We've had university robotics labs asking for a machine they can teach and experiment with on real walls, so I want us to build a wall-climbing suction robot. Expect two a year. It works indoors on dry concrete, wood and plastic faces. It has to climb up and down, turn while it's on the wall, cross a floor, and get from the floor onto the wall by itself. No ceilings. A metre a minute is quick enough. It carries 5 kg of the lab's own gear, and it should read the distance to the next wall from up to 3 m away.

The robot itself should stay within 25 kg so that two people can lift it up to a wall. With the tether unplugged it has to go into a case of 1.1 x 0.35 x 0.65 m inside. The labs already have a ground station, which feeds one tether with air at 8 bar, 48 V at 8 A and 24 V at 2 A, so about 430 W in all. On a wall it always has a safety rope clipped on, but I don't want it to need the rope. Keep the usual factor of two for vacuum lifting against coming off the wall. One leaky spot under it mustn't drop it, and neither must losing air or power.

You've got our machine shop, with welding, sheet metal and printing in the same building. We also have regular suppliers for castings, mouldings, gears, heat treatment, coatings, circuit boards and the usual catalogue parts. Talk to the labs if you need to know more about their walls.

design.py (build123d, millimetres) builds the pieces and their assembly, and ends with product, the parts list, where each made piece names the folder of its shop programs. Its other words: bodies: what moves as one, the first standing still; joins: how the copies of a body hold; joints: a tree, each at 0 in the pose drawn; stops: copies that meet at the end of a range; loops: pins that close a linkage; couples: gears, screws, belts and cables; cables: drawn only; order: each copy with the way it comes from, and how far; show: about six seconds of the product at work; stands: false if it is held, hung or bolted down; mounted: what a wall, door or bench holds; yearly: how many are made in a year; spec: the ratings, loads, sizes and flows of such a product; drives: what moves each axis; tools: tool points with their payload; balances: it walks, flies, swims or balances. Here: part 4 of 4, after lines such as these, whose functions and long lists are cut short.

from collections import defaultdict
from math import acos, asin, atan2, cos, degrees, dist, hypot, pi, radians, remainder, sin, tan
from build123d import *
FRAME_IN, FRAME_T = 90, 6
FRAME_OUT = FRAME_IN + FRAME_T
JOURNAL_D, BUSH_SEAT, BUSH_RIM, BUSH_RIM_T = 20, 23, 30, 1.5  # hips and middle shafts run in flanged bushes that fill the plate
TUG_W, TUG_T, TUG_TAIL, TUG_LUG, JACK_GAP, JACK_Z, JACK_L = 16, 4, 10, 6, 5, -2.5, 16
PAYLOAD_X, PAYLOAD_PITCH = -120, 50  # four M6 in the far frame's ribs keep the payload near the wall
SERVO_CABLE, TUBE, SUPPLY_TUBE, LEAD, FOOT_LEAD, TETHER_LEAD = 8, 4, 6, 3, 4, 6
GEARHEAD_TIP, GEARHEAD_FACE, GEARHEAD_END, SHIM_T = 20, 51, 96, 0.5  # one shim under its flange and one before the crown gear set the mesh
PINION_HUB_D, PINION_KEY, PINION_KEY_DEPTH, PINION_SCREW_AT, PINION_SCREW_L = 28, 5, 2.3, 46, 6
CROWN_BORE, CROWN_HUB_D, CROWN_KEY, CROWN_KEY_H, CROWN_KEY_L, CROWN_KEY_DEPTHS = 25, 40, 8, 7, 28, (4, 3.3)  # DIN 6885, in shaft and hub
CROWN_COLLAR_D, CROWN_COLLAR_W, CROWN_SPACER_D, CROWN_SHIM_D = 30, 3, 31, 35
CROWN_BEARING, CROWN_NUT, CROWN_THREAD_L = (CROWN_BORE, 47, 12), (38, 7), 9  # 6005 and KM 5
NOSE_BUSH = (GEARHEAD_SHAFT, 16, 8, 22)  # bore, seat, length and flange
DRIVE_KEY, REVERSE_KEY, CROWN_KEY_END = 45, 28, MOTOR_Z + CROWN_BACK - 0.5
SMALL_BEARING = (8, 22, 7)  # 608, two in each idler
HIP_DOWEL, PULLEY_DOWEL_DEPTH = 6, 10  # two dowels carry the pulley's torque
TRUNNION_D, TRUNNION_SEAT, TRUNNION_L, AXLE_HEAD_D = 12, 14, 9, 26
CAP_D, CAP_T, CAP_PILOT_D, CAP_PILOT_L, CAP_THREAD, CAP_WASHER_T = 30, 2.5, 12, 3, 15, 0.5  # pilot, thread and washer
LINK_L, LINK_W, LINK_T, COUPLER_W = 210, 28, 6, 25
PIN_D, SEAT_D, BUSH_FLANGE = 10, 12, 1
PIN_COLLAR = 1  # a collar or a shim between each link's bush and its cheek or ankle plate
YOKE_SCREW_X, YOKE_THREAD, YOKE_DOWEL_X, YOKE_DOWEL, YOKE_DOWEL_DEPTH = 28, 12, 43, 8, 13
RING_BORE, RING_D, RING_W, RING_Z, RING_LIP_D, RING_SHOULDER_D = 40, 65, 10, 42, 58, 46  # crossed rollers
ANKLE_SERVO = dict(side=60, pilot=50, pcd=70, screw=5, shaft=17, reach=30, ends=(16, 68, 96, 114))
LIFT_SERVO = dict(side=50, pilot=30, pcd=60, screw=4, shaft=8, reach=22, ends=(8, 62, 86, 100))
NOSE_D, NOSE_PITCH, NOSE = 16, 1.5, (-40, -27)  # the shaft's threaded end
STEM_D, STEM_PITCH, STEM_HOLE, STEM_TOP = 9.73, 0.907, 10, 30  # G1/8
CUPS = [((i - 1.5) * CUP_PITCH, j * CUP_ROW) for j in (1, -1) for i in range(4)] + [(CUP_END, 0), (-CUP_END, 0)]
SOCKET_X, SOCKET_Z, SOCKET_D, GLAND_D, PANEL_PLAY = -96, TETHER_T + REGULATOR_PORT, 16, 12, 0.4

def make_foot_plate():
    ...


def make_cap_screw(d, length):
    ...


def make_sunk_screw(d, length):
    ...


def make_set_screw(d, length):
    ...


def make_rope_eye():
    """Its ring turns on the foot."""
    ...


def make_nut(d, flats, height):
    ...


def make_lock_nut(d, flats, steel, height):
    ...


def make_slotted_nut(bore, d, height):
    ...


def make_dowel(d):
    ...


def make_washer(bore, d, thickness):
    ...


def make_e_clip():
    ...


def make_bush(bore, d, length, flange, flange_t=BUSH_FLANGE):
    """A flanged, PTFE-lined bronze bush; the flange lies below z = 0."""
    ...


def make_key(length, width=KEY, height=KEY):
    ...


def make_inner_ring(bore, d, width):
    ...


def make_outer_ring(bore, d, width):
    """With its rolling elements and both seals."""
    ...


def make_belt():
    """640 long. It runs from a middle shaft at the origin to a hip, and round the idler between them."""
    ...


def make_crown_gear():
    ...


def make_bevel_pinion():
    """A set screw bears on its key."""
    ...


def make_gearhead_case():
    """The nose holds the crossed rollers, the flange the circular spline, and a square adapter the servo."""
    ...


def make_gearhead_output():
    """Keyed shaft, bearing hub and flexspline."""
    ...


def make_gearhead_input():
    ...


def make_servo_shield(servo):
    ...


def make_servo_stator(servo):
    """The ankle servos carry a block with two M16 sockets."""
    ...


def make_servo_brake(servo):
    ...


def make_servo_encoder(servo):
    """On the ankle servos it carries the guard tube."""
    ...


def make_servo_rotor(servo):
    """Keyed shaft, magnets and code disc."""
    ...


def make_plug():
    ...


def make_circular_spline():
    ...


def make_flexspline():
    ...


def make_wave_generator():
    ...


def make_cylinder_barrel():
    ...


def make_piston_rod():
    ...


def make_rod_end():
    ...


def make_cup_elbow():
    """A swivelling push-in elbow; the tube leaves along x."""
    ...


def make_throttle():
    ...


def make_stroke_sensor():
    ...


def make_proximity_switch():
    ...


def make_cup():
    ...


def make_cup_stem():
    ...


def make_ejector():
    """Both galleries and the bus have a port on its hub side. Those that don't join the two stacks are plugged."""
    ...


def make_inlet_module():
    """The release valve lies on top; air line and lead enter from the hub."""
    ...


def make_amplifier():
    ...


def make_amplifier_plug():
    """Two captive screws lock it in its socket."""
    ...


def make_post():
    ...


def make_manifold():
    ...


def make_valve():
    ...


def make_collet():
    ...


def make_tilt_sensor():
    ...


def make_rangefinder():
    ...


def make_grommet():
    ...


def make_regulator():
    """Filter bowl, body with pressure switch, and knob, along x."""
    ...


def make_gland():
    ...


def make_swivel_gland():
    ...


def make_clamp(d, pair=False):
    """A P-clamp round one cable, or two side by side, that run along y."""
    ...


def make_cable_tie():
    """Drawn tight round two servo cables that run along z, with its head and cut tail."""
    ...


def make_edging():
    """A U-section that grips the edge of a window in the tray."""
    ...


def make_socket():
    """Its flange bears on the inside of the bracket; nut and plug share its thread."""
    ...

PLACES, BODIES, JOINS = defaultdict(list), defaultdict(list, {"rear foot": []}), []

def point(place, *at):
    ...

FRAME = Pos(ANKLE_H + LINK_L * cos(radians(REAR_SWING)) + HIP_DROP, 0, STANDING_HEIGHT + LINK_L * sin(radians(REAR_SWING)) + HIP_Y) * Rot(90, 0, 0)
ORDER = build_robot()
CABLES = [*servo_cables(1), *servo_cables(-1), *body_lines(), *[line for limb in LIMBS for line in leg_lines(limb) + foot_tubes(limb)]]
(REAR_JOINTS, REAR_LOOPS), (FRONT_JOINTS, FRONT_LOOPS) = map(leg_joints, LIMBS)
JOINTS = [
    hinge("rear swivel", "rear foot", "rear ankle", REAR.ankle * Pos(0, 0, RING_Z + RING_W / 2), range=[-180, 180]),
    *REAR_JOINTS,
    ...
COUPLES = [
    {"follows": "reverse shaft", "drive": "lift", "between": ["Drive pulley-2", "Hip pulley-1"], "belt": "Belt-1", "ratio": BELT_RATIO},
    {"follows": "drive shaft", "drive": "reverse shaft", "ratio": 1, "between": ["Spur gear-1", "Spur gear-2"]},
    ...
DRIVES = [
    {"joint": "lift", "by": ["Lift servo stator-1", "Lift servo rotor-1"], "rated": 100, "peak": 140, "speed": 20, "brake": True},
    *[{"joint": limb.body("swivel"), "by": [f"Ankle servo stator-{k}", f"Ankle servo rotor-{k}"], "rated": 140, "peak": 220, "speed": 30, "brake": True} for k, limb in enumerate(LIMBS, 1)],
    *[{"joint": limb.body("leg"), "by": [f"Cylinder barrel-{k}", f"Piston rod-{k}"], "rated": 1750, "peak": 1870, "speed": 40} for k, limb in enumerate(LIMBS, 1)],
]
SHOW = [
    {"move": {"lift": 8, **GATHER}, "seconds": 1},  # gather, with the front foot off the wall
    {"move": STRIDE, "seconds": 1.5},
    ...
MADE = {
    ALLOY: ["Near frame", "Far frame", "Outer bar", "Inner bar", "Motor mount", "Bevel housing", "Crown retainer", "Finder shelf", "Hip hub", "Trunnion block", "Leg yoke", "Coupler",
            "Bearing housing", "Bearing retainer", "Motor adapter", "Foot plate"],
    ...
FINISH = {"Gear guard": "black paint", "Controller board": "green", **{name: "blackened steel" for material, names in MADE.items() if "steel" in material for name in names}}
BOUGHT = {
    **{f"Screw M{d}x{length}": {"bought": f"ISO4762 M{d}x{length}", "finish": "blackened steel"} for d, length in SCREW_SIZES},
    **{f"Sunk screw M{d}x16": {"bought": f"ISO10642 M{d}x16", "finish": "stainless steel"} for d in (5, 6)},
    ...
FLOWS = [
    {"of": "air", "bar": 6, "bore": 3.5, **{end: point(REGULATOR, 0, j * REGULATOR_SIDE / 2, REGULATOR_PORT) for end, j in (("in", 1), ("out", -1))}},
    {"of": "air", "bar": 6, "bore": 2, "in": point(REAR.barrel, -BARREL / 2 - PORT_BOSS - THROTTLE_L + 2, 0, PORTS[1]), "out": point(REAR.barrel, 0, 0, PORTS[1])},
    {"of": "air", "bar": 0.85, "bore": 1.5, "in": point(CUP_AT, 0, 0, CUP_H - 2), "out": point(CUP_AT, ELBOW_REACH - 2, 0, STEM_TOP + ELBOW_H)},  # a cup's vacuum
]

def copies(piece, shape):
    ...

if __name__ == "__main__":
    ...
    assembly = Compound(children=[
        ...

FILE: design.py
        *copies("Foot plate", make_foot_plate()),  # Foot plate
        *copies("Belt", make_belt()),  # Belt
        *copies("Crown gear", make_crown_gear()),  # Crown gear
        *copies("Bevel pinion", make_bevel_pinion()),  # Bevel pinion
        *copies("Gearhead case", make_gearhead_case()),  # Gearhead case
        *copies("Gearhead output", make_gearhead_output()),  # Gearhead output
        *copies("Gearhead wave generator", make_gearhead_input()),  # Gearhead wave generator
        *copies("Lift servo shield", make_servo_shield(LIFT_SERVO)),  # Lift servo shield
        *copies("Lift servo stator", make_servo_stator(LIFT_SERVO)),  # Lift servo stator
        *copies("Lift servo brake", make_servo_brake(LIFT_SERVO)),  # Lift servo brake
        *copies("Lift servo encoder", make_servo_encoder(LIFT_SERVO)),  # Lift servo encoder
        *copies("Lift servo rotor", make_servo_rotor(LIFT_SERVO)),  # Lift servo rotor
        *copies("Ankle servo shield", make_servo_shield(ANKLE_SERVO)),  # Ankle servo shield
        *copies("Ankle servo stator", make_servo_stator(ANKLE_SERVO)),  # Ankle servo stator
        *copies("Ankle servo brake", make_servo_brake(ANKLE_SERVO)),  # Ankle servo brake
        *copies("Ankle servo encoder", make_servo_encoder(ANKLE_SERVO)),  # Ankle servo encoder
        *copies("Ankle servo rotor", make_servo_rotor(ANKLE_SERVO)),  # Ankle servo rotor
        *copies("Circular spline", make_circular_spline()),  # Circular spline
        *copies("Flexspline", make_flexspline()),  # Flexspline
        *copies("Wave generator", make_wave_generator()),  # Wave generator
        *copies("Plug", make_plug()),  # Plug
        *copies("Cylinder barrel", make_cylinder_barrel()),  # Cylinder barrel
        *copies("Piston rod", make_piston_rod()),  # Piston rod
        *copies("Rod end", make_rod_end()),  # Rod end
        *copies("Stroke sensor", make_stroke_sensor()),  # Stroke sensor
        *copies("Cup stem", make_cup_stem()),  # Cup stem
        *copies("Valve", make_valve()),  # Valve
        *copies("Tilt sensor", make_tilt_sensor()),  # Tilt sensor
        *copies("Rangefinder", make_rangefinder()),  # Rangefinder
        *copies("Amplifier plug", make_amplifier_plug()),  # Amplifier plug
        *copies("Grommet", make_grommet()),  # Grommet
        *copies("Pair clamp", make_clamp(SERVO_CABLE, pair=True)),  # Pair clamp
        *copies("Foot lead clamp", make_clamp(FOOT_LEAD)),  # Foot lead clamp
        *copies("Sensor lead clamp", make_clamp(LEAD)),  # Sensor lead clamp
        *copies("Tether clamp", make_clamp(TETHER_LEAD)),  # Tether clamp
        *copies("Window edging", make_edging()),  # Window edging
        *copies("Swivel gland", make_swivel_gland()),  # Swivel gland
        *copies("Cable tie", make_cable_tie()),  # Cable tie
        *copies("Suction cup", make_cup()),  # Suction cup
        *copies("Cup nut", make_nut(STEM_D, 14, 5)),  # Cup nut
        *copies("Cup elbow", make_cup_elbow()),  # Cup elbow
        *copies("Throttle fitting", make_throttle()),  # Throttle fitting
        *copies("Ejector", make_ejector()),  # Ejector
        *copies("Inlet module", make_inlet_module()),  # Inlet module
        *copies("Home switch", make_proximity_switch()),  # Home switch
        *copies("Servo amplifier", make_amplifier()),  # Servo amplifier
        *copies("Board post", make_post()),  # Board post
        *copies("Valve manifold", make_manifold()),  # Valve manifold
        *copies("Valve collet", make_collet()),  # Valve collet
        *copies("Filter regulator", make_regulator()),  # Filter regulator
        *copies("Tether socket", make_socket()),  # Tether socket
        *copies("Socket nut", make_nut(SOCKET_D, 19, 3)),  # Socket nut
        *copies("Frame bush", make_bush(JOURNAL_D, BUSH_SEAT, FRAME_T + BUSH_RIM_T, BUSH_RIM, BUSH_RIM_T)),  # Frame bush
        *copies("Idler bearing inner", make_inner_ring(*SMALL_BEARING)),  # Idler bearing inner
        *copies("Idler bearing outer", make_outer_ring(*SMALL_BEARING)),  # Idler bearing outer
        *copies("Roller ring inner", make_inner_ring(RING_BORE, RING_D, RING_W)),  # Roller ring inner
        *copies("Roller ring outer", make_outer_ring(RING_BORE, RING_D, RING_W)),  # Roller ring outer
        *copies("Pivot bush", make_bush(PIN_D, SEAT_D, LINK_T + BUSH_FLANGE, 18)),  # Pivot bush
        *copies("Trunnion bush", make_bush(TRUNNION_D, TRUNNION_SEAT, TRUNNION_L, 20)),  # Trunnion bush
        *copies("Drive key", make_key(DRIVE_KEY)),  # Drive key
        *copies("Reverse key", make_key(REVERSE_KEY)),  # Reverse key
        *copies("E-clip", make_e_clip()),  # E-clip
        *copies("Crown key", make_key(CROWN_KEY_L, CROWN_KEY, CROWN_KEY_H)),  # Crown key
        *copies("Crown shim", make_washer(CROWN_BORE + 0.1, CROWN_SHIM_D, SHIM_T)),  # Crown shim
        *copies("Crown nut", make_slotted_nut(CROWN_BORE, *CROWN_NUT)),  # Crown nut
        *copies("Crown bearing inner", make_inner_ring(*CROWN_BEARING)),  # Crown bearing inner
        *copies("Crown bearing outer", make_outer_ring(*CROWN_BEARING)),  # Crown bearing outer
        *copies("Nose bush", make_bush(*NOSE_BUSH)),  # Nose bush
        *copies("Pinion screw", make_set_screw(4, PINION_SCREW_L)),  # Pinion screw
        *copies("Pin shim", make_washer(SEAT_D + 0.1, 18, PIN_COLLAR)),  # Pin shim
        *copies("Rope eye", make_rope_eye()),  # Rope eye
        *copies("Nut M10", make_nut(10, 16, 8.4)),  # Nut M10
        *copies("Shaft nut", make_nut(NOSE_D, 24, 8)),  # Shaft nut
        *copies("Jack screw", make_set_screw(4, JACK_L)),  # Jack screw
        *copies("Lock nut M3", make_lock_nut(3, 5.5, 2.4, 4)),  # Lock nut M3
        *copies("Nut M4", make_nut(4, 7, 3.2)),  # Nut M4
        *copies("Lock nut M8", make_lock_nut(8, 13, 6.8, 9.2)),  # Lock nut M8
        *copies("Nut M14", make_nut(14, 21, 7)),  # Nut M14
        *copies("Switch nut", make_nut(8, 13, 4)),  # Switch nut
        *copies("Hose gland", make_gland()),  # Hose gland
        *copies("Gland nut", make_nut(GLAND_D, 15, 3)),  # Gland nut
        *copies("Dowel 6", make_dowel(HIP_DOWEL)),  # Dowel 6
        *copies("Dowel 8", make_dowel(YOKE_DOWEL)),  # Dowel 8
        *copies("Cap washer", make_washer(JOURNAL_D + 0.2, CAP_D, CAP_WASHER_T)),  # Cap washer
        *copies("Screw M3x8", make_cap_screw(3, 8)),  # Screw M3x8
        *copies("Screw M3x12", make_cap_screw(3, 12)),  # Screw M3x12
        *copies("Screw M3x25", make_cap_screw(3, 25)),  # Screw M3x25
        *copies("Clamp screw", make_cap_screw(4, 8)),  # Clamp screw
        *copies("Screw M4x10", make_cap_screw(4, 10)),  # Screw M4x10
        *copies("Screw M4x16", make_cap_screw(4, 16)),  # Screw M4x16
        *copies("Screw M4x25", make_cap_screw(4, 25)),  # Screw M4x25
        *copies("Screw M4x35", make_cap_screw(4, 35)),  # Screw M4x35
        *copies("Screw M4x65", make_cap_screw(4, 65)),  # Screw M4x65
        *copies("Screw M5x16", make_cap_screw(5, 16)),  # Screw M5x16
        *copies("Screw M5x20", make_cap_screw(5, 20)),  # Screw M5x20
        *copies("Screw M6x20", make_cap_screw(6, 20)),  # Screw M6x20
        *copies("Screw M6x30", make_cap_screw(6, 30)),  # Screw M6x30
        *copies("Screw M8x20", make_cap_screw(8, 20)),  # Screw M8x20
        *copies("Screw M8x35", make_cap_screw(8, 35)),  # Screw M8x35
        *copies("Screw M8x45", make_cap_screw(8, 45)),  # Screw M8x45
        *copies("Sunk screw M5x16", make_sunk_screw(5, 16)),  # Sunk screw M5x16
        *copies("Sunk screw M6x16", make_sunk_screw(6, 16)),  # Sunk screw M6x16
    ])

product = {
    "name": "Wall-climbing suction robot",
    "yearly": 2,
    "pieces": {**{name: {"folder": name.lower().replace(" ", "_"), "material": material, "finish": FINISH.get(name, "aluminium")} for material, names in MADE.items() for name in names}, **BOUGHT},
    "bodies": dict(BODIES),
    "joins": JOINS,
    "joints": JOINTS,
    "loops": REAR_LOOPS + FRONT_LOOPS,
    "couples": COUPLES,
    "stops": [{"joint": joint["name"], "at": end, "between": [f"Piston rod-{k}", f"Cylinder barrel-{k}"]}
              for k, joint in enumerate((j for j in JOINTS if j["type"] == "slide"), 1) for end in joint["range"]],
    "drives": DRIVES,
    "tools": [{"on": "Far frame-1", "at": point(FRAME, PAYLOAD_X, 0, -FRAME_OUT), "payload_kg": 5}],
    "cables": CABLES,
    "order": ORDER,
    "show": SHOW,
    "balances": True,
    "stands": False,
    "mounted": [f"Suction cup-{k + 1}" for k in range(len(CUPS))],
    "spec": {"grams": 25000, "volts": 48, "watts": 430, "flows": FLOWS},  # watts of both rails
}
